Hand-over after the visit to the university rehabilitation group

They want a powered knee-ankle-foot exoskeleton for one leg, the right one, worn by elderly people with one weak knee. They build it themselves for walking experiments, about ten a year, and must be able to repair and alter it. It should be cheap for its kind, but safety comes first.

Use: slow, supported stepping on a level indoor floor. Expect sweat and dust, no rain.

What it must do
- Give 34 N·m at the knee while the leg bears weight.
- Swing the wearer's shank and foot (4.5 kg) through at least 40° of knee bend, there and back within 2 s.
- Leave the ankle unpowered and free over at least 25°, with end stops that bear a 75 kg wearer's weight on the ball of the foot.
- If power fails or someone hits stop, the loaded knee must not give way. A helper must then be able to free it by hand. The wearer needs the stop within reach.
- Record the knee angle and whether the forefoot is loaded.

The wearer
- Reference leg: knee axis to ankle axis 408 mm, ankle axis 95 mm above the bare sole, knee 115 mm wide, ankle 75 mm wide, foot 250 mm long.
- Other volunteers have calves up to 25 mm shorter or longer, and thighs up to 25 mm longer.
- They change wearers between sessions, so whatever touches the leg must come off for washing.

Limits
- 4 kg complete. They feel strongly about this.
- On the inner side, nothing more than 105 mm from the leg's mid-plane, or it catches the other leg.
- Nothing higher than 950 mm above the floor.
- It carries its own low-voltage supply, draws 60 W at most, and lasts a 1.5 h session.

Processes and suppliers are open. They have a small workshop and order the rest outside.

---

**What the knee asks of a drive**

There are two load cases. In stance the knee needs 34 N·m, slowly. In swing it carries 4.5 kg of leg and a little over 1 kg of brace. With the shank 55° from upright and the weight 0.25 m below the knee, that is 5.6 × 9.81 × 0.25 × sin 55° ≈ 11 N·m. Swing is light but quick: under 1 s each way.

The obvious layout is a geared motor on the knee axis. On the inner side it doesn't fit. The hinge's outer face lies 83 mm from the mid-plane, and a 56 mm motor alone would reach 139 mm against the limit of 105. On the outer side there is room, but the whole torque then goes through one side bar and twists the brace, and a slim reducer for 34 N·m is dear. I put the drive behind the thigh instead: a motor-driven slide, with two rods from its carriage to the back of the calf. Raising the carriage bends the knee, and both sides share the load.

The lower pivot lies 70 mm behind and 130 mm below the knee. The slide then works on a lever of 99 mm at the straight knee's stop and 143 mm fully bent. A travel of 95 mm bends the knee 45°. A shorter lever would shorten the slide, but would raise the drive's push on the shells.

**Screw, motor and brake**

34 N·m over 99 mm is 343 N. A 42 mm stepper of about 0.5 N·m gives 0.5 × 2π × 0.9 / 0.010 = 283 N on a 10 mm lead, too little even at standstill. A NEMA 23 motor, 56 mm long, should give 0.70 N·m at 450 rpm and 0.31 N·m at 900 rpm. That is about 390 N at 75 mm/s for stance and 175 N at 150 mm/s for swing. The swing's 11 N·m needs about 80 N at the bent end, or 90 N with the shortest calf, so the rest can accelerate the leg.

The lead follows from the speed. At 900 rpm a 5 mm lead takes 95/75 = 1.3 s each way, which is too slow; 10 mm takes 0.63 s. A plain trapezoidal screw of 3 mm lead would hold itself without power, but needs 2.1 s each way. So it is a 12 mm ball screw, which can be driven backwards and needs a brake. A spring-applied brake of 0.6 N·m sits on the screw and shuts when current is lost. It holds 0.6 × 2π / (0.010 × 0.9) ≈ 420 N, or 42 N·m with the knee straight. Its hand lever lies up the back of the motor block, so a helper's thumb frees the knee.

The rods' pivot stands 32 mm behind the screw axis, so at 475 N peak the carriage feels 15 N·m of tilt. A 15 mm profile rail with a long block, rated for over 50 N·m, takes this, not the nut. A double-row angular contact bearing at the motor end takes all the thrust, and the lower bearing floats. Dowels and diamond pins set both bearing plates in line with the rail.

At stall the screw pushes 500 N, about 250 N in each rod. A straight 6 mm steel rod 226 mm long buckles at π²EI/L² ≈ 2.6 kN. Mine are bent once, about 4 mm off the line of force, which adds 250 × 4 / 21 ≈ 48 MPa, little for S355 steel. At the foot they clamp to studs in a cross pin that rocks in bronze bushes.

**Shells that carry a machine**

Ten a year pays for no mould. Hand lamination would need a form and a day's skill for each shell. I print the three shells in PA12 powder, which lets me grow the bar seats, strap pads, cable eyes and ankle channels into a 3 mm wall. Nylon is soft under screws, so side-bar and ankle screws clamp through aluminium sleeves.

The slide bends the thigh shell at the edges of its flat seat, most at the lower end. The back grows thicker there, the wall under the screws is 6 mm, and six M4 screws pull on an aluminium backing plate inside.

Side bars of 32 × 3 mm 7075-T6 join the shells. The open-fronted shell twists them when the drive pushes on a stop, so a soft alloy is out. They have 15 mm bend radii and are anodised, since a coating oven would soften them. The bar screws run in slots with three rows of holes each: the calf sets from 28 mm shorter to 30 mm longer, the thigh up to 30 mm longer. The slide is bolted on in 15 mm steps to follow, so the same rods serve.

**Hinges that stop the motor as well as the leg**

Each knee hinge is a 2.5 mm cam plate turning between two 3 mm plates on an 8 mm pivot. Hardened keys in notches stop it at -2° and 46°, before metal meets metal in the slide. Each key can be pressed in and moved in 15° steps to narrow the range. A dial outside shows the angle.

At the ankle, 736 N on the ball of the foot, 136 mm ahead of the axis, makes 100 N·m, or 50 on each side. Small screws in a ring of holes would be a poor stop for that. A lug milled on the lower arm runs in a notch of the upper one and allows 30°. The arms are 5 mm thick and bedded in epoxy in their channels, because the lower arm's two screws, 28 mm apart, would each put 1.8 kN into the nylon.

**Supply, stop and leads**

Four 18650 cells sit on the outer rear of the thigh, away from the other leg. The electronics case stands edge-on beside the slide. The wearer holds the stop grip on a coiled lead, or clips it to a belt. Pressing stop cuts the line that feeds the brake and enables the motor driver, so the brake shuts whatever the software does. Releasing it restarts nothing.

Inertial modules on thigh and shank give the knee angle, and two film sensors under the toes give forefoot load. A data logger on the controller board writes both to a memory card, which comes out through a window beside the USB port. The leads from shank and toes run through eyes on the shells, with slack behind the knee and ankle and a spare loop for the longer settings. There is no encoder: the controller counts steps from a home sensor, and the driver reports stalls.

**Building and servicing**

The slide is built complete on the bench and bolted to the thigh shell. Knee hinges, calf and foot follow, and then the rods, fitted with the knee straight. Electrics come next. Calf and foot are lined on the bench; the thigh liner, the straps and the cells go in last. Liners and pads are of foam faced with pile; they cling to hook tape in the shells and on the hinges, and peel off for washing. The straps have pile on both faces and a hook tab at each end. The inner tab is as long as the tail's, because each end takes half the pull. The coupling's upper set screws are reached through holes in the motor block.

**Check against the brief**

- Stance torque: missed for want of margin in shell and knee plates. The drive gives enough, 390 N × 99 mm = 38.6 N·m, and about 37 with the calf at its shortest. The thigh shell is to be tested: I estimate 13 MPa in the nylon, 18 at the longest setting, against about 20 for repeated load. That margin is thin, and so is the knee plates' in a stall if one hinge takes it all. The shell's back must grow thicker until 18 MPa falls to 10, and the knee plates until one hinge bears one and a half times the stall; both thicknesses have to be worked out.
- Knee bend of 40°: met, 45° at the reference size and about 42° with the longest calf.
- Bend and return in 2 s: about 1.5 s with ramps, to be tested on a dummy leg.
- Ankle: range met, 30° against 25°. The stops' strength isn't shown: 50 N·m puts an estimated 18 MPa into the channels' nylon walls, as thin a margin as the thigh shell's. The channels must grow until that falls to 10 too, and then the bedded arms are to be load-tested.
- Power loss and stop: missed for want of margin, and to be tested with a stronger brake. On paper the present one holds about 40 N·m at the worst setting, against 34. That is too little under a person: twice the 34 N·m takes a brake of 0.6 × 68 / 40 = 1.02 N·m. It weighs more, needs a longer motor block and screw, and slips only at about 710 N, so shells and rods must be worked out for that. The hand release and the stop within reach are provided.
- Records: met. Without a memory of its own the leg would need a laptop on the controller's USB port. At 100 lines of 20 characters a second, 1.5 h fills 11 MB of the logger's card.
- Fit: met. The knee pads stand 130 mm apart for a knee of 115, the ankle pads 86 mm for an ankle of 75, the foot pad is 261 mm long for a foot of 250, and the setting ranges exceed the 25 mm asked. The thigh can't be set shorter, because its seat already reaches the bar's joggle.
- Washing: met. Glued pads, and straps sewn to their loops, could only be wiped. On hook tape all three liners and the knee and ankle pads peel off, and the straps open at both ends and draw out of their loops.
- Inner side: met, 93 mm at the knee pivot's head. The thicker knee plates may add up to 12 mm.
- Height: met, about 860 mm of the 950 allowed, with the wearer upright and the stop grip hung on its case.
- 60 W: to be tested. In stance the shaft takes 33 W, the windings 7 W and the brake 5 W, before driver and iron losses. The stronger brake will take more.
- 1.5 h: to be tested. With 2.6 Ah cells the pack holds 38 Wh, so the average must stay under 26 W.
- 4 kg: missed. I estimate 4.6 kg; the brake and the large guide are part of the excess, and I keep both. I know no cheap way to shed 0.6 kg, and the stronger brake, shell, knee plates and ankle channels and the slide's cover add to it: will the group accept a heavier leg?
- Sweat and dust: not shown. Screw and rail are of plain steel, and the case's lid is slotted over the driver. A cover for the slide and a coating for the board have to be worked out.
- Repair: slide, rods, side bars and electrics unscrew, and rivets drill out. How an ankle arm leaves its epoxy without spoiling the shell has to be tried.
- Cost: not costed. Parts and outside work for ten legs must be priced before release.

Three limits go in the handbook. The knee bends too little for sitting down. Off the leg, with the two dials set differently, a full stall would bend the brace. That stays open until a current that the bare brace can bear is worked out and set in the controller; meanwhile full current is only for a strapped leg or dummy. The wipers of nut and guide block are the slide's only seals.

The model that follows doesn't yet have the stronger brake, the thicker shell back, the thicker knee plates, the stronger ankle channels, the slide's cover or the board's coating. Each of them holds up its release, and so do the pricing and the group's answer on weight.

design.py (build123d, millimetres) builds the pieces and their assembly, and ends with product, the parts list, where each made piece names the folder of its shop programs. Part 1 of 4:

FILE: design.py
"""Powered knee-ankle-foot exoskeleton: a three-shell leg brace whose knee is bent by a stepper-driven ball screw slide and two rods."""
import functools
import math
from itertools import pairwise

from build123d import *
from build123d.topology import SkipClean


# ---------------------------------------------------------------- skeleton
# x points to the toes. Links lean back from upright by these angles. The brace is symmetric about y = 0
ANKLE_HEIGHT, SHANK_LENGTH, SHANK_LEAN = 103, 408, 11
THIGH_LEAN, CALF_LEAN, SLIDE_LEAN = 10, 7.5, 15
SIDES = (-1, 1)  # right, left
ANKLE_RANGE = 30
KNEE_RANGE = (-2, 46)
STROKE = (-3.5, 97.8)  # from one knee stop to the other; the controller uses 0 to 95
LEAD = 10  # ball screw 1210

# ---------------------------------------------------------------- shells
WALL = 3
# Rows: height along the link, back, widest line, front of the full oval, half width
THIGH_ROWS = [(30, -54, 16, 120, 64), (110, -61, 16, 128, 71.5), (190, -68, 16, 136, 78), (270, -75, 16, 144, 84)]
# The drive bends the thigh shell at both edges of the slide's seat, most at its lower end: its back is thicker there
BACK_GAIN = (4.8, 1.6, 0.2, 0)  # at each row; it runs out toward the sides
MOUNT_WALL, MOUNT_RECESS = 6, (32, 1.5)  # under the slide's two rows of screws; the width and the wall between them
# The calf and the foot are as wide as a 75 kg wearer needs
CALF_ROWS = [(-30, -66, 2, 105, 69.5), (-80, -70, 2, 102, 67.5), (-130, -72, 2, 98, 66.5), (-180, -70, 2, 95, 64.5), (-230, -64, 4, 92, 60.5),
             (-280, -56, 9, 90, 55.5), (-330, -43, 16, 90, 51), (-380, -37, 20, 92, 48.5), (-430, -38, 21, 94, 48.5)]
# Trim lines from the side: x, height, corner radius
THIGH_TRIM = [(-85, 256, 0), (-5, 258, 250), (82, 237, 24), (76, 37, 40), (-30, 50, 34), (-50, 73, 25), (-85, 73, 0)]
CALF_TRIM = [(-90, -91, 0), (-58, -89, 18), (-33, -52, 36), (27, -43, 44), (57, -100, 90), (54, -180, 300), (37, -262, 200), (44, -392, 5),
             (10, -390, 60), (-36, -379, 0), (-90, -379, 0)]
FOOT_TRIM = [(-80, 98, 0), (-15, 93, 0), (13, 86, 6), (23, 46, 26), (106, 22, 30), (117, 8, 12), (190, 3.4, 0), (190, -5, 0), (-80, -5, 0)]
FOOT_PLAN = [(-71, 0), (-65, 22), (-50, 38), (-22, 46.5), (12, 48), (50, 50), (88, 54), (124, 56), (156, 51), (178, 30), (185, 0)]
FOOT_TOP, HEEL_TUCK, SOLE_RADIUS = 110, 9, 14
CALF_BAND, BAND_RISE = (-30, -94, -188), 2  # raised band round the back: front edge, top, bottom
CALF_RIB = [(-61, -192), (-51, -218), (-45, -250), (-36, -287), (-26, -314), (-22, -338), (-25, -368)]
CALF_RIMS = [[(-52, -86), (-41, -69), (-24, -56), (0, -50), (22, -57), (39, -75)], [(-29, -383), (-18, -384), (-4, -385), (12, -387)]]
BEAD_RADIUS, BEAD_SINK = 4, 2.2
ACHILLES_WINDOW = (-303, 17, 38)  # middle, half width, half height
HEEL_FIN = [(-52, -338, 7), (-34, -338, 0), (-30, -379, 0), (-50, -379, 5)]
HEEL_PLATE = [(-55, -337, 8), (-42.5, -337, 3), (-37.5, -382, 3), (-50, -382, 7)]
HEEL_SCREWS = [(-47.5, -351), (-45, -370)]
# Bar seats: x of the bar, top, bottom, width, y of the face, first hole, pitch, pitch across
THIGH_SEAT = (19, 208, 80, 62, 82, 196, 15, 18.5)
CALF_SEAT = (-2, -76, -214, 48, 71, -88, 17, 17)
SEAT_ROWS, SEAT_HOLE, SEAT_SLOPE = 8, 5, 20
THIGH_BAR_ROWS, CALF_BAR_ROWS = (1, 5), (2, 6)  # the holes that the bar screws use
# Each bar screw has three rows to choose from: with the slots, the thigh is set up to 30 longer and the calf from 28 shorter to 30 longer
THIGH_SET_ROWS, CALF_SET_ROWS = (1, 2, 3, 5, 6, 7), (0, 1, 2, 4, 5, 6)
STRIP_WIDTH, STRIP_WAIST, STRIP = 12, 5, 5  # nut strips inside the seats
SLEEVE_D, SLEEVE_PLAY = 10, 0.2  # sleeves through the shell, so that the bar screws clamp metal on metal

# ---------------------------------------------------------------- liners
LINER, FOOT_LINER, BINDING_D = 5, 4, 9
# Facets of the outer face: heading from the back, distance from the link's axis at the low and at the high level; then these levels and the roll radius
THIGH_WRAP = ([(0, 40.8, 60.9), (30, 45.4, 66.4), (60, 52.5, 71.5), (90, 61, 80), (112, 74, 93), (138, 93, 117)], 30, 260, 44)
CALF_WRAP = ([(0, 32, 62), (30, 33, 63.5), (60, 36, 64), (90, 44, 65), (110, 53.5, 71.5)], -385, -50, 20)
FOOT_WRAP = ([(0, 59, 59), (44, 56.5, 56.5), (86.5, 42, 42), (100, 72, 72)], 6, 115, 26)
# Half patterns, laid flat: along the girth from the middle of the back, along the limb
THIGH_PATTERN = [(0, 214), (49, 215), (94, 218), (147, 210), (185, 187), (201, 125), (194, 62), (181, 12), (157, -22), (107, -22), (60, -11), (0, -4)]
CALF_PATTERN = [(0, 304), (22, 308), (54, 326), (96, 339), (134, 326), (151, 292), (146, 236), (130, 182), (116, 134), (106, 78), (98, 28), (81, 2), (42, 3), (0, 7)]
FOOT_PATTERN = [(0, 102, 0), (81, 101, 40), (107, 71, 40), (187, 42, 150), (229, 12, 30), (247, 8.5, 4), (247, 0, 4), (0, 0, 0)]
VENT_D = 3.6  # the smallest hole that the laser cuts in this foam
VENT_PITCH, VENT_BAND = 14, (11, 44)  # the liners are perforated only along the edges that stand out of the shells
HOOK_PATCH, HOOK_TAPE = [(82, 59, 0), (76, 84, 0), (63, 81, 0), (69, 56, 0)], 0.8  # from the side; stuck inside the thigh shell, for the liner to cling to
CALF_PATCH = [(22, -302, 0), (22, -276, 0), (6, -276, 0), (6, -302, 0)]  # likewise inside the calf shell
FOOT_PATCH, FOOT_PATCH_X = (46, 25), -22  # sunk in the heel of the sole, under the foot pad
PAD_PLAN = [(-54, 0), (-50, 16), (-39, 29.5), (-20, 36), (15, 38.5), (60, 41.5), (110, 44.5), (150, 41.5), (182, 35), (201, 19), (207, 0)]
PAD, TOE_BREAK, TOE_SPRING, TOE_RADIUS = 5, 150, 12, 60

# ---------------------------------------------------------------- straps
STRAP_WIDTH, STRAP, STRAP_FOLD = 45, 1.5, 3
HOOK_TAB = 1  # the right end is folded back under the strap, the left end over it as the tail; each clings by a hook tab to the pile on that face
SEAMS, SEAM = (2.5, 5.5), (0.4, 0.3)  # two rows of stitches across the tail: from its tip; width, depth
ANCHOR, ANCHOR_REACH, ANCHOR_LENGTH, ANCHOR_RADIUS, ANCHOR_PAD = 3, 15, 45, 10, 3
ANCHOR_EYE, ANCHOR_NICKS, ANCHOR_NICK = (3.4, 8), 17, (1, 0.6)  # bore and outside; two nicks across it, their width and depth
LOOP_WIRE, LOOP_LENGTH, LOOP_WIDTH, LOOP_RADIUS, LOOP_LIFT = 3, 53, 11, 4, 3
RIVET_D, RIVET_HOLE, RIVET_HEAD, RIVET_RISE, CLOSING_HEAD = 4, 4.2, 10, 2, 6.5
THIGH_RIVET_LENGTH, CALF_RIVET_LENGTH = 14, 10
RIVET_BORE, RIVET_ROLL = 3.2, 0.8  # the anchors' rivets are hollow at the tip, which rolls over on metal at 1.4 kN
# Rivet x, y and height on its link, angle of pull above x, toe-in, how far the strap reaches ahead of the rivet
STRAPS = {"upper thigh": (68, 72.5, 206, -10, 18, 66), "lower thigh": (64, 66.5, 112, 0, 18, 58), "upper calf": (38, 65, -104, 16, 16, 44),
          "middle calf": (25, 59, -241, -7, 8, 55), "lower calf": (23, 55, -354, 2, 0, 48), "foot": (64, 54, 19, 64, 0, 80)}
# Where the tail and its hook tab end, as shares of the way from the strap's crown down its right flank
STRAP_TAILS = {**dict.fromkeys(STRAPS, (0.7, 0.7)), "foot": (0.3, 0.95)}

# ---------------------------------------------------------------- side bars and knee hinges
# The open shells twist the bars as the drive pushes on a stop: they are of hard alloy, with wide bends, and anodised, as an oven would soften them
BAR_WIDTH, BAR, BAR_CORNER, BAR_BEND = 32, 3, 5, 15
SLOT_WIDTH, SLOT_LENGTH = 5.3, 45
THIGH_BAR = (188, 81, 58, (163, 112))  # far end, the two bends, middles of the slots
CALF_BAR = (-198, -78, -58, (-114, -170))
CALF_BAR_TOP = -36
THIGH_BAR_END = (42, 28)  # height of its rear and of its front corner
FORK_Y, FORK_PLATE, FORK_RADIUS = 74, 3, 33.5  # inner face of the inner plate
FORK_WINDOW = (10, 29, 175, 290, 4)  # under the knee pad: radii, angles, corner
FORK_LUG = [(1, 20, 0), (2, 56, 4), (35, 42.5, 4), (31.5, 5, 0)]
THIGH_RIVETS, CALF_RIVET_SPAN, CALF_RIVET_Z = [(10, 46), (27, 38.5)], 18, -44
CAM_PLATE, CAM_HUB, CAM_END = 2.5, 12, -53
SHIM, SHIM_D = 0.2, 16  # the knee's shims are picked to leave 0.1 of side play
PIVOT_D, PIVOT_COLLAR, PIVOT_HEAD, PIVOT_DOME, PIVOT_THREAD, BUSH_WALL = 8, 9.5, 12, 2.5, 8.5, 1
# On the shaft's diameter: a press fit, a pilot's play, and the play in a bush, which closes by 0.03 as it is pressed in
PRESS, PLAY, BUSH_PLAY, LEAD_IN = 0.045, 0.04, 0.07, 0.4
# A stop is pressed in against its spring, slid along its slot and let go into a notch. Both hinges are set alike, and share the stalled drive's push
STOP_SLOT, NOTCH_FLOOR, NOTCH_PITCH, STOP_KEY, KEY_PLAY, KEY_TAIL = (20.9, 24.2), 27.5, 15, 3, 0.3, 40
STOP_ANGLES, STOP_SWINGS = (0, 105), (-45, 45)  # the outermost notches, which give the knee its whole range, and how far each stop can be set from there
TAB_STEM, TAB_HEAD = 9, (38.5, 3, 13, 6)  # the stem's width; the head's inner radius, thickness, length, width
TAB_HOLLOW = (14, 0.7)  # for the finger: radius, depth
CARRIER, CARRIER_WIDTH, CARRIER_RING, SPRING_SEAT = 2.8, 6, 14, 11
SPRING_WIRE, SPRING_D, SPRING_COILS, SPRING_FREE = 0.35, 2.6, 16, 16.5  # 2.4 N at rest, 5.4 N pressed in
DIAL_D, DIAL_HEIGHT, DIAL_RIM, DIAL_WALL, SCALE_D, SCALE = 71, 6.5, 5.2, 3.5, 47, 1.2
SCALE_TURN, SCALE_POSTS, POST_D, PEG_D = 52.5, 17, 5, 2.5  # the scale stands on two posts between the stops' ways
DIAL_RIBS, POINTER_RADIUS, DIAL_FORK = 60, 19.5, 4
DIAL_FLOAT = 0.5  # under the pivot's head, which keeps the cover on and never clamps it
KNEE_PAD_D, KNEE_PAD, PAD_HOLE = 60, 8, 17

# ---------------------------------------------------------------- ankle hinges
# Each arm is bedded in epoxy in its channel, whose walls take the stop's 50 N m at 18 MPa; its screws go through sleeves
CHANNEL_PLAY, CHANNEL_WALL, CHANNEL_DEPTH, ARM_SLEEVE_D = 0.2, 4, 20, 8
ANKLE_Y, ANKLE_PLATE, ANKLE_D, ARM_WIDTH, ARM_NECK = 46, 5, 34, 20, 8  # inner face of the upper arm
UPPER_ARM_LEAN, LOWER_ARM_LEAN = 9.5, 164
UPPER_ARM_SCREWS, LOWER_ARM_SCREWS, ARM_END = (31, 76), (34, 62), 8
ANKLE_RING, ANKLE_HOLES, ANKLE_STOPS, SLOT_OVERRUN = 12.5, 12, (-120, 120), 3
STOP_LUG, ANKLE_PAD = (9, 20, 4.8), 2  # the lug's inner radius, half angle and height; a foam pad, on hook tape
ANKLE_PIVOT_D, ANKLE_HEAD, ANKLE_WASHER, ANKLE_FLOAT, CLIP_GROOVE, CLIP = 8, 12, 1, 0.3, 6, 0.7

# ---------------------------------------------------------------- slide: z runs up the screw from the body's lower end, x toward the thigh
SLIDE_BACK, SLIDE_UP = 81, 61  # the screw axis behind, the body's end above the knee axis
BODY_LENGTH, BODY_WIDTH, BODY_BASE, BODY_TOP = 175, 52, 35, 16
CHANNEL_WIDTH, CHANNEL_FLOOR, GROOVE = 33, 27.5, (24.5, 31.5, 1)  # side groove: from x, to x, depth
RAIL_SEAT = 30  # the floor of the groove that locates the rail
SEAT_ROOM = 0.2  # rail and guide block are pushed against the right flank of their seats and screwed down; the left flank stands clear by this
BODY_POCKET, BODY_POCKET_Y = (32, 8, 5.5), 13  # in the base: length, width, depth
END_SCREWS = [(x, side * 21) for x in (20, 30) for side in SIDES]
DOWELS, DOWEL_D, DOWEL_LENGTH = [(31.25, side * 12) for side in SIDES], 3, 12  # they set both bearings in line with the rail
DIAMOND_D, DIAMOND_LAND, DIAMOND_WAIST = 2.98, 0.8, 2.4  # the left one of each pair is a diamond pin, which lets their distance be 0.035 out
DIAMOND_SHANK, DIAMOND_PRESS, DIAMOND_SINK = 4, 0.016, 0.2  # its thicker shank is p6 in H7, and lies under the body's end, where the plate shuts it in
# The slide is bolted on a row lower for each 15 that thigh or calf is lengthened, and higher for a shorter calf, so that the same rods serve
MOUNT_Y, MOUNT_FIRST, MOUNT_PITCH, MOUNT_ROWS, SHELL_ROWS = 21, 30, 30, 5, 11
FLANK_POCKETS, FLANK_POCKET = [(-1, 16, 159), (1, 110, 150)], (12, 7, 2)  # inside the flanks: side, from, to; width, depth, the wall that stays
FLANK_X = 20.5  # the tapped holes in the body's left flank
BACKING = 2
RAIL_WIDTH, RAIL_HEIGHT, RAIL_LENGTH, RAIL_PITCH, RAIL_HOLES = 15, 10, 172, 40, 5  # MGN15 rail
GUIDE_WIDTH, GUIDE_HEIGHT, GUIDE_LENGTH, GUIDE_HOLES, GUIDE_CLEAR, GUIDE_Z = 32, 16, 58.8, 25, 4, 23.5  # MGN15H block, and its middle on the carriage
END_PLATE, END_PLATE_BACK = 9, -14
END_POCKET, END_POCKET_AT = (26, 14, 6.5), (2, 18)
TAIL_Z, TAIL_SEAT, TAIL_SEAT_D, TAIL_LIP_D, TAIL_PRESS = -6, 6.5, 15.01, 12, 0.008  # the tail bearing is tight on the screw and floats in its H7 seat
FRAME, FRAME_CHAMFER, MOTOR_HOLES, MOTOR_PILOT, MOTOR_SHAFT = 57, 3, 47.14, 38.1, 6.35  # NEMA 23 face
MOTOR_FLANGE, MOTOR_CAP, MOTOR_LENGTH, MOTOR_SHAFT_LENGTH, SHAFT_FLAT = 5, 9, 56, 10, 0.5
ROTOR_D, KEY_HOLE = 34, 5  # a key reaches the coupling through holes in the motor block
BEARING_PLATE, MOTOR_BLOCK = 11, 40
BLOCK_SCREWS = [(x, side * 24.5) for x in (-14, 14) for side in SIDES]
BRAKE_ROOM, BRAKE_LEAD, LEVER_NOTCH = (49, 36), (5, 11), (10, 16)  # in the motor block: the bore round the brake, the notches for its lead and its lever
BLOCK_POCKETS, BLOCK_POCKET = [(a * 22, b * 22) for a in SIDES for b in SIDES], (10, 25)
THRUST_BEARING, TAIL_BEARING = (8, 12.5, 22, 11), (6, 8.9, 15, 5)  # bore, inner ring, outside, width
BEARING_LIP, LIP_D = 1.5, 18
UNDER_POCKET, UNDER_POCKET_X = (34, 11, 8), -20.5  # in the bearing plate
CAP, CAP_BORE, CAP_SPIGOTS, CAP_NIP = 2, 16, (1, 1.5), 0.1  # the cap clamps the thrust bearing with one spigot and centres the brake on the other
BRAKE_D, BRAKE_LENGTH, BRAKE_BORE, BRAKE_CIRCLE, BRAKE_HUB, BRAKE_DISC = 48, 14, 19, 42, (14, 7), (36, 2)
# The brake's hand release lies up the back of the motor block: a thumb presses it home, and the knee is free without current
LEVER, LEVER_PIVOT, LEVER_TOE, LEVER_BACK, LEVER_TOP, LEVER_WIDTHS, LEVER_PADDLE, LEVER_SWING = 2, (-22, 7), -19.5, -34.5, 45, (8, 14), 33, 7.8
BUFFER = (14, 26, 6)  # the nut's flange meets it 0.8 before the knee meets its stop
SCREW_D, NUT_D, NUT_LENGTH, NUT_FLANGE, NUT_FLANGE_D, NUT_FLATS, NUT_CIRCLE, NUT_HOLE = 12, 24, 30, 6, 40, 25, 32, 3.5  # miniature end-cap nut
COUPLING_D, COUPLING_LENGTH, COUPLING_HUB, COUPLING_Z = 17, 18, 7, 205  # each shaft ends with its hub
CARRIAGE_Z, CARRIAGE_LENGTH, CARRIAGE_WIDTH, CARRIAGE_FRONT, CARRIAGE_BACK = 14, 52, 42, 15.5, -15
CARRIAGE_REBATE = (-4, 5, 1)  # along each side: from x, to x, depth
PLATE, PLATE_LENGTH, PLATE_WIDTH, PLATE_GRIP, GUIDE_GRIP = 11, 60, 48, 5, 5
PLATE_SCREWS = [(side * 17, z) for z in (5.5, 42) for side in SIDES]
PLATE_POCKET = (52, 22, 8)  # in its seating face
PLATE_HOLES, PLATE_HOLE = (-24, 24), (2.5, 3)  # in both edges
TRAVEL_SWITCH, SWITCH_Y, SWITCH_HOLES = (16, 10, 20), 25, 9
# The home sensor follows the shells when they are set for another leg: by its slot, and along a row of holes
HOME_SENSOR, HOME_Z, HOME_HOLES = (20, 28, 5), 20, [18 + k * SWITCH_HOLES for k in range(8)]
MAGNET, MAGNET_HOLE, MAGNET_IN, HOME_MAGNET_X = (6, 3), 6.1, 6, 9.5
# Depths of the blind threads, and of the counterbores in the motor block and the bearing plate
THREAD_DEPTH = {"mount": 9, "end": 11, "case": 7.5, "motor": 11, "nut": 7.5, "plate": 8}
BLOCK_SINK, PLATE_SINK = 8, 4.5

# ---------------------------------------------------------------- rods
ROD_D, ROD_Y, ROD_BEND, ROD_KNEE = 6, 29, 14, 21  # the bend lies ROD_KNEE above the stud
ROD_TOP_FLAT, ROD_TOP_END, ROD_FOOT_FLAT, ROD_FOOT_END, ROD_HOLE = 20, 9, 16, 8, 6.2
PIN_D, LUG_RADIUS, PIN_BUSH = 10, 8, (12, 10, 15, 1.5)  # outside, length, flange, its thickness
UPPER_PIVOT_X, SHAFT_THREAD, EYE_WASHER = -32, 15, (6.6, 22, 2)
BRACKET_SEAT, LOWER_PIVOT_Z, BRACKET, BRACKET_WIDTH, BRACKET_SPAN = -62, -130, 4, 41, (26, -46)
BRACKET_SCREWS = [(side * 15, z) for z in (18, -38) for side in SIDES]
CROSS_PIN_LENGTH, STUD_LENGTH, STUD_IN = 72, 20, 4  # the studs rock with a cross pin, whose flats lie on its axis

# ---------------------------------------------------------------- electrics
CELL_D, CELL_LENGTH, CELL_PITCH, CELLS = 18.4, 65, 19.5, 4
HOLDER, HOLDER_WALL = (77, 81, 21), 1.5
PACK_AT, PACK_HEADING, PACK_TILT = (-49, 54.5, 168), 56, 4.5  # middle of its floor on the thigh
PROTECTION, PROTECTION_X = (18, 50, 1.2), -28
PACK_SCREWS = [(-6, -CELL_PITCH), (-6, CELL_PITCH)]
SWITCH_AT, SWITCH_SHEET, SWITCH_BRACKET = (30, 83.5, 226), 1, (14, 18, 14)  # its width, height and depth
SWITCH_SCREWS, SWITCH_SCREW_HOLE, SWITCH_OUT, SWITCH_HOLE = (-7, -14), 2.4, 8, 6.2
# Eyes for the sensors' leads: height, turn round the limb, distance from the skin
THIGH_EYE, CALF_EYES, EYE_SLIT = (85, 135, 3), [(-105, 128, 5), (-205, 122, 3), (-352, 108, 3)], 1.8
SOLE_GROOVE, SOLE_POCKET, GROOVE_DEPTH = [(89, 16), (48, 38)], (11, 40), 1.4  # the toe sensors' flat lead lies sunk in the sole, and leaves it at the arch
SPARE_LOOP = [(-44, 55, 106), (-49, 58, 115), (-59, 61, 115), (-65, 63, 105), (-71, 65, 95), (-81, 67, 95), (-86, 68, 105)]  # of both leads, on the thigh
ANKLE_BOW = [(-14, 43, 66), (-24, 41.5, 90), (-30, 42, 99)], [(-21, 42, -400), (-32, 40, -391), (-22, 45, -380), (-8, 51, -375)]  # of the toe lead, on the foot and on the calf
INLINE_PLUG, INLINE_PLUG_AT = (6, 10, 22), (-315, 115, 4.5)
CASE, CASE_WALL, LID = (74, 120, 30), 2, 2
CASE_AT = (6, 45, 153)  # the middle of its floor, on the slide: it stands edge-on behind the thigh, within the brace's width
CASE_POST, CASE_GRIP = 12, 4
GROMMETS, GROMMET_HOLE, GROMMET_BORE, GROMMET_LIP, GROMMET_RIM = [(-24, 1), (-11, 1), (0, -1), (-22, -1)], 9, 6, 1.2, 1.5  # x, and the end wall that each sits in
USB_Y, USB_Z, USB_WINDOW = -21, 14.5, (15, 13)
BOARD, BOARD_T, BOARD_AT, BOARD_LIFT, BOARD_INSET, BOARD_HOLE = (68, 88), 1.6, (0, -8), 5, 4, 2.5
LOGGER, LOGGER_AT = (19, 16, 3.5), (24.5, 0)  # at the board's rear edge; its card comes out through a window like the USB port's
PLUGS = {"supply": (-20.5, 38), "motor": (-4.5, 38), "brake": (10, 38), "upper switch": (20.5, 38),
         "thigh module": (26, 29), "grip": (-19, -38), "toes": (-7, -38), "shank module": (5, -38), "home sensor": (17, -38)}
# The wearer holds the stop grip, or clips it to the belt or a crutch; only out of use it hangs on a tongue of the case
GRIP, GRIP_AT, GRIP_SCREWS, START_Y = (34, 50, 26), (14, 104), [(-13, 5), (13, -12)], -9
TONGUE, BELT_CLIP, CLIP_ROOT, BARB, BARB_Y = (32, 4), (20, 3), 5, 0.8, -17  # widths and thicknesses
CLIP_FLARE = (5, 2)  # the clip's tip turns up to lead a belt in: length, rise
COIL_AT, COIL_RADIUS, COIL_TURNS, COIL_PITCH = (-49, 46, 27), 9, 12, 3.5
IMU, IMU_HOLES = (21, 16, 1.6), 15
THIGH_IMU_AT = (14, 47)
SHANK_IMU_AT = (-12, 59.5, -262)
TOE_SENSORS, TOE_SENSOR_D = [(138, side * 16) for side in SIDES], 18.3

# Standard fasteners: head diameter and height, or across flats and height
CAP_HEAD = {3: (5.5, 3), 4: (7, 4)}
PAN_HEAD = {2.2: (4.2, 1.8), 2.9: (5.5, 2.4), 3: (5.6, 2.4), 4: (8, 3.1), 5: (9.5, 3.7)}
BUTTON_HEAD = {3: (5.7, 1.65), 4: (7.6, 2.2), 5: (9.5, 2.75)}
HEX_NUT, THIN_NUT = {4: (7, 3.2), 6: (10, 5.2)}, {6: (10, 3), 8: (13, 4)}
PITCH = {3: 0.5, 4: 0.7, 5: 0.8, 6: 1}
CLEARANCE = {3: 3.4, 4: 4.5, 5: 5.5}
COUNTERBORE = {3: 6, 4: 7.5}
WIDE_WASHER, BAR_WASHER, CLINCH_HOLE = (4.3, 12, 1), (5.3, 15, 1.2), 5.4

# ---------------------------------------------------------------- sizes that follow from these
ON_FLOOR = (Align.CENTER, Align.CENTER, Align.MIN)
UNDER = (Align.CENTER, Align.CENTER, Align.MAX)
ANKLE = Pos(0, 0, ANKLE_HEIGHT)
KNEE = Pos((ANKLE * Rot(0, -SHANK_LEAN, 0) * Pos(0, 0, SHANK_LENGTH)).position)
THIGH, CALF, FOOT = KNEE * Rot(0, -THIGH_LEAN, 0), KNEE * Rot(0, -CALF_LEAN, 0), Pos(0, 0, 0)
SLIDE = KNEE * Rot(0, -SLIDE_LEAN, 0) * Pos(-SLIDE_BACK, 0, SLIDE_UP)
UPPER_ARM, LOWER_ARM = ANKLE * Rot(0, -UPPER_ARM_LEAN, 0), ANKLE * Rot(0, -LOWER_ARM_LEAN, 0)
CARRIAGE = SLIDE * Pos(0, 0, CARRIAGE_Z)
UPPER_PIVOT = CARRIAGE * Pos(UPPER_PIVOT_X, 0, PLATE_LENGTH / 2)
LOWER_PIVOT = CALF * Pos(BRACKET_SEAT - LUG_RADIUS, 0, LOWER_PIVOT_Z)
STRAP_LINKS = {name: THIGH if "thigh" in name else CALF if "calf" in name else FOOT for name in STRAPS}

THIGH_SKIN = [(z, back - gain, *rest) for (z, back, *rest), gain in zip(THIGH_ROWS, BACK_GAIN)]
GAP_Y = FORK_Y + FORK_PLATE
OUTER_Y = GAP_Y + BAR
DIAL_Y = OUTER_Y + FORK_PLATE
CAM_Y = GAP_Y + (BAR - CAM_PLATE) / 2
NOTCHES = [[angle + swing * k * NOTCH_PITCH / abs(swing) for k in range(abs(swing) // NOTCH_PITCH + 1)] for angle, swing in zip(STOP_ANGLES, STOP_SWINGS)]
CAM_SHOULDERS = [angle + knee + THIGH_LEAN - CALF_LEAN for angle, knee in zip(STOP_ANGLES, KNEE_RANGE)]
KEY_RADIUS = NOTCH_FLOOR - STOP_KEY
KEY_TRAVEL, SPRING_FITTED = KEY_RADIUS - STOP_SLOT[0], KEY_RADIUS - SPRING_SEAT
CARRIER_Z, SCALE_Z = KEY_PLAY / 2, CARRIER + KEY_PLAY
BUSH_D, ANKLE_BUSH_D = PIVOT_D + 2 * BUSH_WALL, ANKLE_PIVOT_D + 2 * BUSH_WALL
THIGH_STRIP_HOLES, CALF_STRIP_HOLES = ([(0, -row * seat[6]) for row in rows] for seat, rows in ((THIGH_SEAT, THIGH_SET_ROWS), (CALF_SEAT, CALF_SET_ROWS)))
LOWER_ARM_Y = ANKLE_Y + ANKLE_PLATE + SHIM
MOUNT_HOLES = [(side * MOUNT_Y, MOUNT_FIRST + row * MOUNT_PITCH) for row in range(MOUNT_ROWS) for side in SIDES]
MOUNT_SCREWS = [hole for k, hole in enumerate(MOUNT_HOLES) if k // 2 % 2 == 0]
SHELL_HOLES = [(side * MOUNT_Y, MOUNT_FIRST + row * MOUNT_PITCH / 2) for row in range(SHELL_ROWS) for side in SIDES]
CALF_RIVETS = [(CALF_SEAT[0] + side * CALF_RIVET_SPAN / 2, CALF_RIVET_Z) for side in SIDES]
GUIDE_TOP = RAIL_SEAT - GUIDE_HEIGHT
RAIL_FLANKS, GUIDE_FLANKS = ((-width / 2, width / 2 + SEAT_ROOM) for width in (RAIL_WIDTH, GUIDE_WIDTH))
RAIL_SCREWS = [BODY_LENGTH / 2 + (k - (RAIL_HOLES - 1) / 2) * RAIL_PITCH for k in range(RAIL_HOLES)]
BODY_POCKETS = [(side * BODY_POCKET_Y, (a + b) / 2) for side in SIDES for a, b in pairwise(RAIL_SCREWS)]
GUIDE_SCREWS = [(a * GUIDE_HOLES / 2, GUIDE_Z + b * GUIDE_HOLES / 2) for a in SIDES for b in SIDES]
NUT_SCREWS = [(a * NUT_CIRCLE / 2 * math.sin(math.pi / 6), b * NUT_CIRCLE / 2 * math.cos(math.pi / 6)) for a in SIDES for b in SIDES]
MOTOR_SCREWS = [(a * MOTOR_HOLES / 2, b * MOTOR_HOLES / 2) for a in SIDES for b in SIDES]
BRAKE_SCREWS = [(BRAKE_CIRCLE / 2 * math.cos(k * math.tau / 3), BRAKE_CIRCLE / 2 * math.sin(k * math.tau / 3)) for k in range(3)]
UPPER_SWITCH_SCREWS = [(side * SWITCH_HOLES / 2, -SWITCH_Y) for side in SIDES]
# Side, x, y and z on the carriage
MAGNETS = [(-1, (CARRIAGE_REBATE[0] + CARRIAGE_REBATE[1]) / 2, CARRIAGE_WIDTH / 2 - CARRIAGE_REBATE[2], CARRIAGE_LENGTH - MAGNET_IN), (1, HOME_MAGNET_X, CARRIAGE_WIDTH / 2, MAGNET_IN)]
# Two in the body's flank and one in the bearing plate's edge, on the slide
CASE_SCREWS = [(FLANK_X, BODY_WIDTH / 2, 105), (FLANK_X, BODY_WIDTH / 2, 155), (-3, FRAME / 2, BODY_LENGTH + BEARING_PLATE / 2)]
THRUST_TOP = BEARING_LIP + THRUST_BEARING[3]
CAP_Z = THRUST_TOP + CAP_SPIGOTS[0]
BOSS_D, BOSS_TOP = BRAKE_ROOM[0] - PLAY, CAP_Z - CAP_NIP
BRAKE_Z = BODY_LENGTH + CAP_Z + CAP
HUB_Z = BRAKE_Z + BRAKE_LENGTH - BRAKE_HUB[1]
BLOCK_Z = BODY_LENGTH + BEARING_PLATE
MOTOR_Z = BLOCK_Z + MOTOR_BLOCK
SET_SCREW_LEVELS = (COUPLING_HUB / 2, COUPLING_LENGTH - COUPLING_HUB / 2)
KEY_HOLE_Z = COUPLING_Z + SET_SCREW_LEVELS[1] - BLOCK_Z
PLATE_FRONT = CARRIAGE_BACK - UPPER_PIVOT_X
ROD_FLAT = 0.4 * ROD_D
ROD_OFFSET = THIN_NUT[6][1] + ROD_FLAT / 2
SHAFT_SHOULDER = ROD_Y - ROD_FLAT / 2 - EYE_WASHER[2]
BOARD_SCREWS = [(a * (BOARD[0] / 2 - BOARD_INSET), b * (BOARD[1] / 2 - BOARD_INSET)) for a in SIDES for b in SIDES]
GROMMET_DROP = GROMMET_HOLE / 2 + GROMMET_LIP
LID_SCREWS = [(a * (CASE[0] / 2 - 4), b * (CASE[1] / 2 - 4)) for a in SIDES for b in SIDES]
GRIP_Z = TONGUE[1] + KEY_PLAY / 2


# ================================================================ places
def outward(side, x, y, z):
    """On the right (-1) or left (1) side, with z pointing away from the leg."""
    return Plane((x, side * y, z), x_dir=(1, 0, 0), z_dir=(0, side, 0)).location


def inward(side, x, y, z):
    return outward(side, x, y, z) * Rot(180, 0, 0)


def layer(side, y, thickness, x=0, z=0):
    """For a flat plate that both sides share: its x and y are the link's x and z, and it fills y to y + thickness."""
    return Plane.XZ.offset(y if side < 0 else -y - thickness).location * Pos(x, z)


def backward(x, y, z):
    return Plane((x, y, z), x_dir=(0, 1, 0), z_dir=(-1, 0, 0)).location


def forward(x, y, z):
    return Plane((x, y, z), x_dir=(0, 1, 0), z_dir=(1, 0, 0)).location


def downward(x, y, z):
    return Location((x, y, z), (180, 0, 0))


def within(frame, other):
    return frame.inverse() * other


def strap_place(name):
    """Midway between a strap's two rivets: x along its pull, z along its width."""
    x, _, z, pull, _, _ = STRAPS[name]
    return Pos(x, 0, z) * Rot(0, -pull, 0)


def anchor_place(name, side):
    """On the shell at the rivet: x toward the loop, z away from the leg."""
    _, y, _, _, toe_in, _ = STRAPS[name]
    return strap_place(name) * outward(side, 0, y, 0) * Rot(0, toe_in, 0)


def pack_place():
    """On the thigh shell's right rear quarter: x forward round the shell, y up along it, z away from it."""
    x, y, z = PACK_AT
    heading, tilt = math.radians(PACK_HEADING), math.radians(PACK_TILT)
    away = Vector(-math.cos(heading), -math.sin(heading), -math.tan(tilt))
    return Plane((x, -y, z), x_dir=(math.sin(heading), -math.cos(heading), 0), z_dir=away).location


def case_place():
    """On the slide's left flank: x to the rear, y up, z away from the slide."""
    return outward(1, *CASE_AT) * Rot(0, 0, 180)


def switch_place():
    """On the shell behind the switch bracket's shelf: x forward, y up, z away from the leg."""
    return outward(-1, *SWITCH_AT)


def bar_screws(seat, rows):
    x, _, _, _, y, first, pitch, _ = seat
    return [(x, y, first - row * pitch) for row in rows]


# ================================================================ sketches and skins
def path(corners, close=False):
    """Straights through corners (x, y, radius), rounded where the radius isn't 0."""
    points, bends = [Vector(c[:2]) for c in corners], []
    for before, point, after, corner in zip(points[-1:] + points, points, points[1:] + points[:1], corners):
        back, ahead, radius = (before - point).normalized(), (after - point).normalized(), corner[2]
        half = math.radians(back.get_angle(ahead)) / 2
        leg = radius and radius / math.tan(half)
        crown = point + (back + ahead).normalized() * radius * (1 / math.sin(half) - 1) if radius else None
        bends.append((point + back * leg, crown, point + ahead * leg))
    edges = []
    for bend, following in zip(bends, bends[1:] + bends[:close]):
        if bend[1] is not None:
            edges.append(Edge.make_three_point_arc(*bend))
        if (following[0] - bend[2]).length > 1e-5:
            edges.append(Edge.make_line(bend[2], following[0]))
    return Wire(edges)


def outline(corners):
    face = Face(path(corners, close=True))
    return face if face.normal_at().Z > 0 else -face


def mirrored(half):
    """A closed list of points from the half on one side of x = 0, which starts and ends on that line."""
    return [*half, *[(-p[0], *p[1:]) for p in half[-2:0:-1]]]


def sole_plan(half, inset=0, tuck=0, z=0):
    """A foot's outline from its left half, heel to toe; tuck draws the heel forward."""
    ring = [Vector(x + tuck * max(x / half[0][0], 0), -y, z) for y, x in mirrored([(y, x) for x, y in half])]
    ring = [p + Vector(0, 0, 1).cross(b - a).normalized() * inset for a, p, b in zip(ring[-1:] + ring, ring, ring[1:] + ring[:1])]
    spans = [math.dist(a, b) for a, b in pairwise(half + half[-2::-1])]
    return Face(Wire(Edge.make_spline(ring, periodic=True, parameters=[sum(spans[:k]) for k in range(len(spans) + 1)])))


def foot_body(inset=0):
    with BuildPart() as foot:
        loft([sole_plan(FOOT_PLAN, inset, 0, inset), sole_plan(FOOT_PLAN, inset, HEEL_TUCK, FOOT_TOP + inset)], ruled=True)
        fillet(foot.faces().sort_by(Axis.Z)[0].edges(), SOLE_RADIUS - inset)
    return foot.part


def arm_channel(arm, side, end, y, sunk=0):
    """The raised channel of a shell that an ankle arm lies in; with sunk, the room inside it."""
    width, start = ARM_WIDTH + 2 * (CHANNEL_PLAY + CHANNEL_WALL - sunk), ANKLE_D / 2 - 10
    length = end + ARM_END + CHANNEL_PLAY + CHANNEL_WALL - sunk - start
    pad = mound(width, length, 8 + CHANNEL_WALL - sunk, CHANNEL_DEPTH, 0 if sunk else 12, 0.2 if sunk else 2)
    return pad.moved(arm * outward(side, 0, y - sunk, start + length / 2))


def side_view(corners):
    """An outline in x and z, drawn right through the leg."""
    return Solid.extrude(Plane.XZ.offset(120) * outline(corners), (0, 240, 0))


def ribbon(corners, thickness):
    """The section of a strip that is bent along corners (x, y, radius at mid thickness)."""
    points, flanks = [Vector(c[:2]) for c in corners], []
    ways = [(b - a).normalized() for a, b in pairwise(points)]
    for half in (-thickness / 2, thickness / 2):
        flank = []
        for point, corner, before, after in zip(points, corners, [ways[0], *ways], [*ways, ways[-1]]):
            spot = point + Vector(0, 0, 1).cross(before + after) * half / (1 + before.dot(after))
            flank.append((spot.X, spot.Y, corner[2] and corner[2] - half * math.copysign(1, before.cross(after).Z)))
        flanks.append(flank)
    return outline(flanks[0] + flanks[1][::-1])


def limb(rows, grow=0):
    """The smooth body through a shell's rows, grown all round."""
    turns = [k * math.pi / 12 for k in range(24)]
    sections = [Wire(Edge.make_spline([(middle + ((front - middle if math.cos(t) > 0 else middle - back) + grow) * math.cos(t), (half + grow) * math.sin(t), z) for t in turns],
                                      periodic=True, parameters=list(range(25)))) for z, back, middle, front, half in rows]
    return Solid.make_loft(sections)


def on_skin(rows, z, turn, out=0):
    """A point on a shell's left rear quarter, or so far outside it; turn runs from 90 at the side to 180 at the back."""
    a, b = next(pair for pair in pairwise(rows) if (pair[0][0] - z) * (pair[1][0] - z) <= 0)
    _, back, middle, _, half = (u + (v - u) * (z - a[0]) / (b[0] - a[0]) for u, v in zip(a, b))
    return (middle + (middle - back + out) * math.cos(math.radians(turn)), (half + out) * math.sin(math.radians(turn)), z)


def bead(skin, line, side):
    """A round rib, partly sunk in a skin, along a line (x, z) of the side view."""
    hits = [skin.find_intersection_points(Axis((x, side * 120, z), (0, -side, 0)))[0] for x, z in line]
    spine = Edge.make_spline([point - normal * BEAD_SINK for point, normal in hits])
    return Solid.sweep(Face(Wire.make_circle(BEAD_RADIUS, Plane(spine @ 0, z_dir=spine % 0))), Wire(spine))


def mound(length, width, corner, depth, slope, edge):
    """A raised pad under z = 0 with sloping flanks and a rounded edge."""
    with BuildPart() as pad:
        with BuildSketch():
            RectangleRounded(length, width, corner)
        extrude(amount=-depth, taper=-slope)
        fillet(pad.faces().sort_by(Axis.Z)[-1].edges(), edge)
    return pad.part


def seat_mound(seat, side, sunk=0):
    x, top, bottom, width, y, *_ = seat
    pad = mound(width - 2 * sunk, top - bottom - 2 * sunk, 7 - sunk, 22, SEAT_SLOPE, 3 - sunk / 2)
    return pad.moved(outward(side, x, y - sunk, (top + bottom) / 2))


def seat_holes(seat, rows):
    """The three columns of holes in both of a shell's seats; those that the bar screws can use take a sleeve."""
    x, _, _, _, y, first, pitch, across = seat
    plain = [outward(side, x + column * across, y, first - row * pitch) for side in SIDES for row in range(SEAT_ROWS) for column in (-1, 0, 1) if column or row not in rows]
    sleeved = [outward(side, *point) for side in SIDES for point in bar_screws(seat, rows)]
    return holes(plain, SEAT_HOLE, WALL + 1) + holes(sleeved, SLEEVE_D + SLEEVE_PLAY, WALL + 1)


def anchor_outline(beyond=LOOP_WIRE + 0.5):
    """A triangle with a round tip at the rivet and its base so far beyond the loop's bar."""
    radius, half, reach = ANCHOR_RADIUS, ANCHOR_LENGTH / 2, ANCHOR_REACH + beyond
    shoulder = ANCHOR_REACH - 4
    lean = math.atan2(shoulder, half) + math.asin(radius / math.hypot(shoulder, half))
    return outline([(reach, -half, 0), (reach, half, 0), (shoulder, half, 0), (-radius / math.cos(lean), 0, radius), (shoulder, -half, 0)])


class Wrap:
    """Sheet wrapped round a limb: flat facets with a roll between each two. The flat lies outer face down, x along the girth from the back."""

    def __init__(self, facets, low, high, radius, thickness):
        self.radius, self.thickness, self.rolls = radius, thickness, []
        planes = []
        for heading, near, far in facets:
            away = Vector(-math.cos(math.radians(heading)), math.sin(math.radians(heading)), 0)
            planes.append(Plane(away * near + Vector(0, 0, low), z_dir=away - Vector(0, 0, (far - near) / (high - low))))
        self.base = Plane(planes[0].origin, x_dir=(0, 1, 0), z_dir=-planes[0].z_dir)
        self.frames = [self.base]
        for first, second in pairwise(planes):
            frame, axis = self.frames[-1], first.offset(-radius).intersect(second.offset(-radius))
            along = second.z_dir.cross(first.z_dir).normalized()
            axis = Axis(axis.position - along * (axis.position - self.base.origin).dot(along), along)
            start = frame.to_local_coords(axis.position) - Vector(0, 0, radius)
            line = frame.to_local_coords(frame.origin + along)
            across, angle = line.cross(Vector(0, 0, 1)), first.z_dir.get_angle(second.z_dir)
            allowance = math.radians(angle) * (radius - thickness / 2)
            self.rolls.append((start, line, across, axis, angle, allowance))
            origin = axis.position + (frame.from_local_coords(-across * allowance) - axis.position).rotate(Axis((0, 0, 0), along), -angle)
            self.frames.append(Plane(origin, x_dir=frame.x_dir.rotate(Axis((0, 0, 0), along), -angle), z_dir=-second.z_dir))

    def point(self, x, y, depth=0):
        """Where a point of the flat lies on the limb, at a depth under the outer face."""
        flat = Vector(abs(x), y, depth)
        place = self.frames[-1].from_local_coords(flat)
        for frame, (start, _, across, axis, angle, allowance) in zip(self.frames, self.rolls):
            past = (flat - start).dot(across)
            if past < allowance:
                past = max(past, 0)
                place = axis.position + (frame.from_local_coords(flat - across * past) - axis.position).rotate(Axis((0, 0, 0), axis.direction), -angle * past / allowance)
                break
        return Vector(place.X, place.Y if x >= 0 else -place.Y, place.Z)

    def blank(self, low, high, flap):
        """The wrapped sheet, untrimmed, between two levels along the rolls."""
        pieces, flats = [], [[]]
        for frame, following, (_, _, _, axis, angle, _) in zip(self.frames, self.frames[1:], self.rolls):
            ends = [axis.position + axis.direction * level for level in (low, high)]
            flats[-1] += [end - frame.z_dir * self.radius for end in ends[::-1]]
            flats.append([end - following.z_dir * self.radius for end in ends])
            section = Wire.make_polygon([end - frame.z_dir * radius for radius, way in ((self.radius, 1), (self.radius - self.thickness, -1)) for end in ends[::way]])
            pieces.append(Solid.revolve(Face(section), angle, Axis(axis.position, -axis.direction)))
        flats[0] += [Vector(p.X, -p.Y, p.Z) for p in flats[0][::-1]]
        flats[-1] += [p + axis.direction.cross(following.z_dir) * flap for p in flats[-1][::-1]]
        sheets = [Solid.extrude(Face(Wire.make_polygon(flat)), frame.z_dir * self.thickness) for flat, frame in zip(flats, self.frames)]
        left = pieces + sheets[1:]
        return sheets[0].fuse(*left, *[piece.mirror(Plane.XZ) for piece in left])

    def edge(self, pattern, depth):
        """A pattern's edge, wrapped."""
        count = round(pattern.length / self.thickness * 1.2)
        spots = [pattern.position_at(k / count) for k in range(count)]
        return Edge.make_spline([self.point(p.X, p.Y, depth) for p in spots], periodic=True, parameters=list(range(count + 1)))

    def cut(self, pattern):
        """The sheet cut to a pattern, square to its faces."""
        box = pattern.bounding_box()
        knife = Face.make_surface_from_curves(self.edge(pattern, -1), self.edge(pattern, self.thickness + 1))
        parts = self.blank(-15, box.max.Y + 45, 130).split(knife, keep=Keep.ALL)
        return next(part for part in parts if part.is_inside(self.point(0, box.center().Y, self.thickness / 2)))

    def punches(self, spots):
        return [Solid.make_cylinder(VENT_D / 2, self.thickness + 2, Plane(self.point(x, y, -1), z_dir=self.point(x, y, 1) - self.point(x, y, -1))) for x, y in spots]


def vents(pattern, band=VENT_BAND):
    """Staggered holes in a band along a pattern's edge."""
    face, box = Face(pattern), pattern.bounding_box()
    grid = [((column + row % 2 / 2) * VENT_PITCH, row * VENT_PITCH * 0.85) for row in range(-6, 32) for column in range(20)]
    half = [p for p in grid if p[0] < box.max.X and face.is_inside(p) and band[0] < pattern.distance_to(p) < band[1]]
    return half + [(-x, y) for x, y in half if x]

def piping(half):
    """Edge binding along a symmetric line, from its left half; its ends meet at the first point."""
    spine = Edge.make_spline(half, tangents=[(0, 1, 0), (0, -1, 0)], scale=False)
    count, across, rings = round(spine.length / 9), Vector(1, 0, 0), []
    for k in range(count + 1):
        along = spine % (k / count)
        across = (across - along * across.dot(along)).normalized()
        rings.append(Wire.make_circle(BINDING_D / 2, Plane(spine @ (k / count), x_dir=across, z_dir=along)))
    left = Solid.make_loft(rings)
    skins = [face for part in (left, left.mirror(Plane.XZ)) for face in part.faces() if face.geom_type != GeomType.PLANE or abs(face.center().Y) > 0.01]
    return Solid(Shell(skins))

# ================================================================ shells
def add_anchor_pads(link):
    """Flat pads under the strap anchors of a link; returns their places."""
    places = [anchor_place(name, side) for name in STRAPS if STRAP_LINKS[name] is link for side in SIDES]
    extrude([place * anchor_outline() for place in places], amount=-8)
    return places


def rivet_holes(places):
    """A hole for each anchor's rivet, spot-faced from inside for its washer."""
    return [Solid.make_cylinder(radius, 10, Plane(place * downward(0, 0, top))) for place in places for radius, top in ((RIVET_HOLE / 2, 1), (WIDE_WASHER[1] / 2 + 0.5, -ANCHOR_PAD))]


def holes(places, diameter, depth, start=1):
    """Holes that go down from each place."""
    return [Solid.make_cylinder(diameter / 2, depth + start, Plane(place * downward(0, 0, start))) for place in places]


def hinge_room(ankle):
    """Room for the ankle's discs."""
    return Solid.make_cylinder(ANKLE_D / 2 + 2, 140, Plane(ankle * outward(1, 0, -70, 0)))


def cable_eye(rows, z, turn, out):
    """A ring on a shell, with a slit that the leads are pressed through."""
    with BuildPart() as eye:
        with BuildSketch(Plane(Pos(on_skin(rows, z, turn, out)) * Rot(0, 0, turn))):
            Circle(5.5)
            Circle(3.5, mode=Mode.SUBTRACT)
            Rectangle(7, EYE_SLIT, align=(Align.MIN, Align.CENTER), mode=Mode.SUBTRACT)
        extrude(amount=2.5, both=True)
    return eye.part


def make_thigh_shell():
    slide = within(THIGH, SLIDE)
    behind = lambda x: Solid.make_box(40, 200, 400).moved(slide * Pos(x - 40, -100, -100))
    ribs = [pack_place() * Pos(0, y) for _, y in PACK_SCREWS]
    with SkipClean(), BuildPart() as shell:
        add(limb(THIGH_SKIN))
        add(side_view(THIGH_TRIM), mode=Mode.INTERSECT)
        add([seat_mound(THIGH_SEAT, side) for side in SIDES])
        anchors = add_anchor_pads(THIGH)
        # ribs under the cell holder
        add([mound(48, 9, 3, 16, 8, 0.5).moved(place * Pos(12, 0)) for place in ribs])
        add(mound(SWITCH_BRACKET[0] + 2, SWITCH_BRACKET[1] + 2, 2.5, 8, SEAT_SLOPE, 0.5).moved(switch_place() * Pos(0, -SWITCH_BRACKET[1] / 2)))
        add(cable_eye(THIGH_SKIN, *THIGH_EYE))
        # flat seat of the slide
        add(behind(BODY_BASE), mode=Mode.SUBTRACT)
        add(limb(THIGH_ROWS, -WALL) - behind(BODY_BASE + MOUNT_WALL), mode=Mode.SUBTRACT)
        with BuildSketch(Plane(slide * Pos(BODY_BASE + MOUNT_RECESS[1], 0, 0))):
            RectangleRounded(2 * MOUNT_WALL, MOUNT_RECESS[0], 4, align=(Align.MIN, Align.CENTER))
        extrude(amount=THIGH_ROWS[-1][0], mode=Mode.SUBTRACT)
        add([seat_mound(THIGH_SEAT, side, WALL) for side in SIDES], mode=Mode.SUBTRACT)
        add(seat_holes(THIGH_SEAT, THIGH_SET_ROWS) + rivet_holes(anchors), mode=Mode.SUBTRACT)
        add(holes([slide * backward(BODY_BASE, y, z) for y, z in SHELL_HOLES], CLEARANCE[4], MOUNT_WALL + 1), mode=Mode.SUBTRACT)
        add(holes([pack_place() * Pos(*p) for p in PACK_SCREWS], 2.3, 14), mode=Mode.SUBTRACT)
        add(holes([switch_place() * Pos(0, y) for y in SWITCH_SCREWS], 1.7, 10), mode=Mode.SUBTRACT)
    return shell.part


def make_calf_shell():
    skin, arm = limb(CALF_ROWS), within(CALF, UPPER_ARM)
    band_front, band_top, band_bottom = CALF_BAND
    top, bottom = (LOWER_PIVOT_Z + end + margin for end, margin in zip(BRACKET_SPAN, (2, -2)))
    # flat seat of the calf bracket
    seat = lambda x: side_view([(x, top, 0), (x - 20, top + 20, 0), (x - 20, bottom - 20, 0), (x, bottom, 0)])
    channel_y = ANKLE_Y + ANKLE_PLATE + CHANNEL_WALL
    with SkipClean(), BuildPart() as shell:
        add(skin)
        add(limb(CALF_ROWS, BAND_RISE) & side_view([(band_front, band_top, 4), (-90, band_top, 0), (-90, band_bottom, 0), (band_front, band_bottom, 0)]))
        add([bead(skin, line, side) for line in (CALF_RIB, *CALF_RIMS) for side in SIDES])
        add([arm_channel(arm, side, UPPER_ARM_SCREWS[1], channel_y) for side in SIDES])
        add(side_view(CALF_TRIM), mode=Mode.INTERSECT)
        add([seat_mound(CALF_SEAT, side) for side in SIDES])
        anchors = add_anchor_pads(CALF)
        extrude(layer(-1, 0, 0) * outline(HEEL_FIN), amount=-WALL)
        add(mound(IMU[0] + 2, IMU[1] + 2, 2.5, 14, 10, 0.5).moved(outward(1, *SHANK_IMU_AT)))
        add([cable_eye(CALF_ROWS, *eye) for eye in CALF_EYES])
        add(seat(BRACKET_SEAT), mode=Mode.SUBTRACT)
        add(limb(CALF_ROWS, -WALL) - seat(BRACKET_SEAT + WALL), mode=Mode.SUBTRACT)
        add([seat_mound(CALF_SEAT, side, WALL) for side in SIDES], mode=Mode.SUBTRACT)
        add([arm_channel(arm, side, UPPER_ARM_SCREWS[1], channel_y, CHANNEL_WALL) for side in SIDES], mode=Mode.SUBTRACT)
        add(hinge_room(within(CALF, ANKLE)), mode=Mode.SUBTRACT)
        with BuildSketch(Plane.YZ.offset(-20)):
            with Locations((0, ACHILLES_WINDOW[0])):
                Ellipse(*ACHILLES_WINDOW[1:])
        extrude(amount=-60, mode=Mode.SUBTRACT)
        # the lowest anchors' rivets close on the ankle arms
        add(seat_holes(CALF_SEAT, CALF_SET_ROWS) + rivet_holes(anchors[:-2]) + holes(anchors[-2:], RIVET_HOLE, CHANNEL_WALL + 1), mode=Mode.SUBTRACT)
        add(holes([arm * outward(side, 0, channel_y, z) for side in SIDES for z in UPPER_ARM_SCREWS], ARM_SLEEVE_D + SLEEVE_PLAY, CHANNEL_WALL + 1), mode=Mode.SUBTRACT)
        add(holes([backward(BRACKET_SEAT, y, LOWER_PIVOT_Z + z) for y, z in BRACKET_SCREWS], CLEARANCE[4], WALL + 1), mode=Mode.SUBTRACT)
        add(holes([outward(-1, x, 0, z) for x, z in HEEL_SCREWS], CLEARANCE[4], WALL + 1), mode=Mode.SUBTRACT)
        add(holes([outward(1, *SHANK_IMU_AT) * Pos(side * IMU_HOLES / 2, IMU[1] / 2 - 3) for side in SIDES], 1.7, 12), mode=Mode.SUBTRACT)
    return shell.part


def make_foot_shell():
    channel_y = LOWER_ARM_Y + ANKLE_PLATE + CHANNEL_WALL
    with SkipClean(), BuildPart() as shell:
        add(foot_body())
        add([arm_channel(LOWER_ARM, side, LOWER_ARM_SCREWS[1], channel_y) for side in SIDES])
        add(side_view(FOOT_TRIM), mode=Mode.INTERSECT)
        anchors = add_anchor_pads(FOOT)
        add(foot_body(WALL), mode=Mode.SUBTRACT)
        add([arm_channel(LOWER_ARM, side, LOWER_ARM_SCREWS[1], channel_y, CHANNEL_WALL) for side in SIDES], mode=Mode.SUBTRACT)
        with BuildSketch(Plane.XY.offset(WALL - GROOVE_DEPTH)):
            with Locations((SOLE_GROOVE[0][0], 0)):
                RectangleRounded(*SOLE_POCKET, 3)
            SlotArc(Edge.make_line(*SOLE_GROOVE), 5)
        extrude(amount=WALL, mode=Mode.SUBTRACT)
        with BuildSketch(Plane.XY.offset(WALL - HOOK_TAPE)):
            with Locations((FOOT_PATCH_X, 0)):
                RectangleRounded(FOOT_PATCH[0] + 2 * KEY_PLAY, FOOT_PATCH[1] + 2 * KEY_PLAY, 3)
        extrude(amount=WALL, mode=Mode.SUBTRACT)
        add(hinge_room(ANKLE), mode=Mode.SUBTRACT)
        add(holes([LOWER_ARM * outward(side, 0, channel_y, z) for side in SIDES for z in LOWER_ARM_SCREWS], ARM_SLEEVE_D + SLEEVE_PLAY, CHANNEL_WALL + 1), mode=Mode.SUBTRACT)
        add(rivet_holes(anchors), mode=Mode.SUBTRACT)
    return shell.part


def make_heel_plate():
    with BuildPart() as plate:
        extrude(outline(HEEL_PLATE), amount=WALL)
        fillet(plate.faces().sort_by(Axis.Z)[-1].edges(), 1)
        with Locations(*[(x, z, WALL) for x, z in HEEL_SCREWS]):
            Hole(CLEARANCE[4] / 2)
    return plate.part


# ================================================================ liners and straps
@functools.cache
def liner(name):
    """A liner's wrap, its flat pattern and its perforations."""
    if name == "foot":
        pattern = path([c for c in mirrored(FOOT_PATTERN) if c[0]], close=True)
        return Wrap(*FOOT_WRAP, FOOT_LINER), pattern, vents(pattern, (9, 34))
    wrap, half = {"thigh": (THIGH_WRAP, THIGH_PATTERN), "calf": (CALF_WRAP, CALF_PATTERN)}[name]
    pattern = Wire(Edge.make_spline(mirrored(half), periodic=True))
    return Wrap(*wrap, LINER), pattern, vents(pattern, VENT_BAND if name == "thigh" else (11, 25))


@functools.cache
def liner_sheet(name):
    wrap, pattern, _ = liner(name)
    with SkipClean():
        return wrap.cut(pattern)


def make_liner(name):
    wrap, _, spots = liner(name)
    blank = liner_sheet(name)
    with SkipClean(), BuildPart() as sheet:
        add(blank)
        add(wrap.punches(spots), mode=Mode.SUBTRACT)
    return sheet.part


def make_thigh_liner():
    return make_liner("thigh")


def make_calf_liner():
    return make_liner("calf")


def make_foot_liner():
    return make_liner("foot")


def pad_line():
    """The foot pad's middle surface from the side: flat, then turned up under the toes."""
    slope, reach = math.tan(math.radians(TOE_SPRING)), 80
    return [(PAD_PLAN[0][0] - 5, PAD / 2, 0), (TOE_BREAK, PAD / 2, TOE_RADIUS), (TOE_BREAK + reach, PAD / 2 + reach * slope, 0)]


def pad_point(x, y, height):
    """Where a point of the flat pad lies, at a height above its underside."""
    turn = math.radians(TOE_SPRING)
    start = TOE_BREAK - TOE_RADIUS * math.tan(turn / 2)
    angle = min(max(x - start, 0) / TOE_RADIUS, turn)
    rest, radius = x - start - angle * TOE_RADIUS, TOE_RADIUS + PAD / 2 - height
    return Vector(start + radius * math.sin(angle) + rest * math.cos(angle), y, TOE_RADIUS + PAD / 2 - radius * math.cos(angle) + rest * math.sin(angle))


def make_foot_pad():
    plan = sole_plan(PAD_PLAN).outer_wire()
    spots = [plan.position_at(k / 120) for k in range(120)]
    rims = [Wire(Edge.make_spline([pad_point(p.X, p.Y, height) for p in spots], periodic=True, parameters=list(range(121)))) for height in (-1, PAD + 1)]
    with BuildPart() as pad:
        extrude(Plane.XZ * ribbon(pad_line(), PAD), amount=60, both=True)
        blank = pad.solid()
        parts = blank.split(Face.make_surface_from_curves(*rims), keep=Keep.ALL)
        add(next(part for part in parts if part.is_inside((0, 0, PAD / 2))), mode=Mode.REPLACE)
    return pad.part


def make_binding(name):
    """Tape, folded round a liner's edge and sewn."""
    wrap, pattern, _ = liner(name)
    count = round(pattern.length / 30)
    spots = [pattern.position_at(0.499 * (1 - k / count)) for k in range(count + 1)]
    sheet = liner_sheet(name)
    with SkipClean(), BuildPart() as tape:
        add(piping([wrap.point(p.X, p.Y, wrap.thickness / 2 + 1) for p in spots]))
        add(sheet, mode=Mode.SUBTRACT)
    return tape.part


def make_thigh_binding():
    return make_binding("thigh")


def make_calf_binding():
    return make_binding("calf")


def make_foot_binding():
    """Runs along the top of the foot liner and round the pad's toe."""
    wrap, pattern, _ = liner("foot")
    top = lambda x: max(point.Y for edge in pattern.edges() for point in edge.find_intersection_points(Axis((x, 50, 0), (0, 1, 0))))
    half = [wrap.point(x, top(x), wrap.thickness / 2 + 0.5) for x in (0.5, *range(21, 245, 15))]
    half += [pad_point(x, y, PAD / 2 + 1) + Vector(0, 0, WALL) for x, y in PAD_PLAN[-3:]]
    sheets = liner_sheet("foot"), make_foot_pad().moved(Pos(0, 0, WALL))
    with SkipClean(), BuildPart() as tape:
        add(piping(half))
        for sheet in sheets:
            add(sheet, mode=Mode.SUBTRACT)
    return tape.part


def make_knee_pad():
    return make_ring(PAD_HOLE, KNEE_PAD_D, KNEE_PAD)


def make_ankle_pad():
    return make_ring(PAD_HOLE, ANKLE_D, ANKLE_PAD)


def make_hook_patch(rows, corners):
    """Hook tape on the right inner face of a shell."""
    with BuildPart() as patch:
        extrude(Plane.XZ * outline(corners), amount=120, dir=(0, -1, 0))
        add(limb(rows, -WALL), mode=Mode.INTERSECT)
        add(limb(rows, -WALL - HOOK_TAPE), mode=Mode.SUBTRACT)
    return patch.part
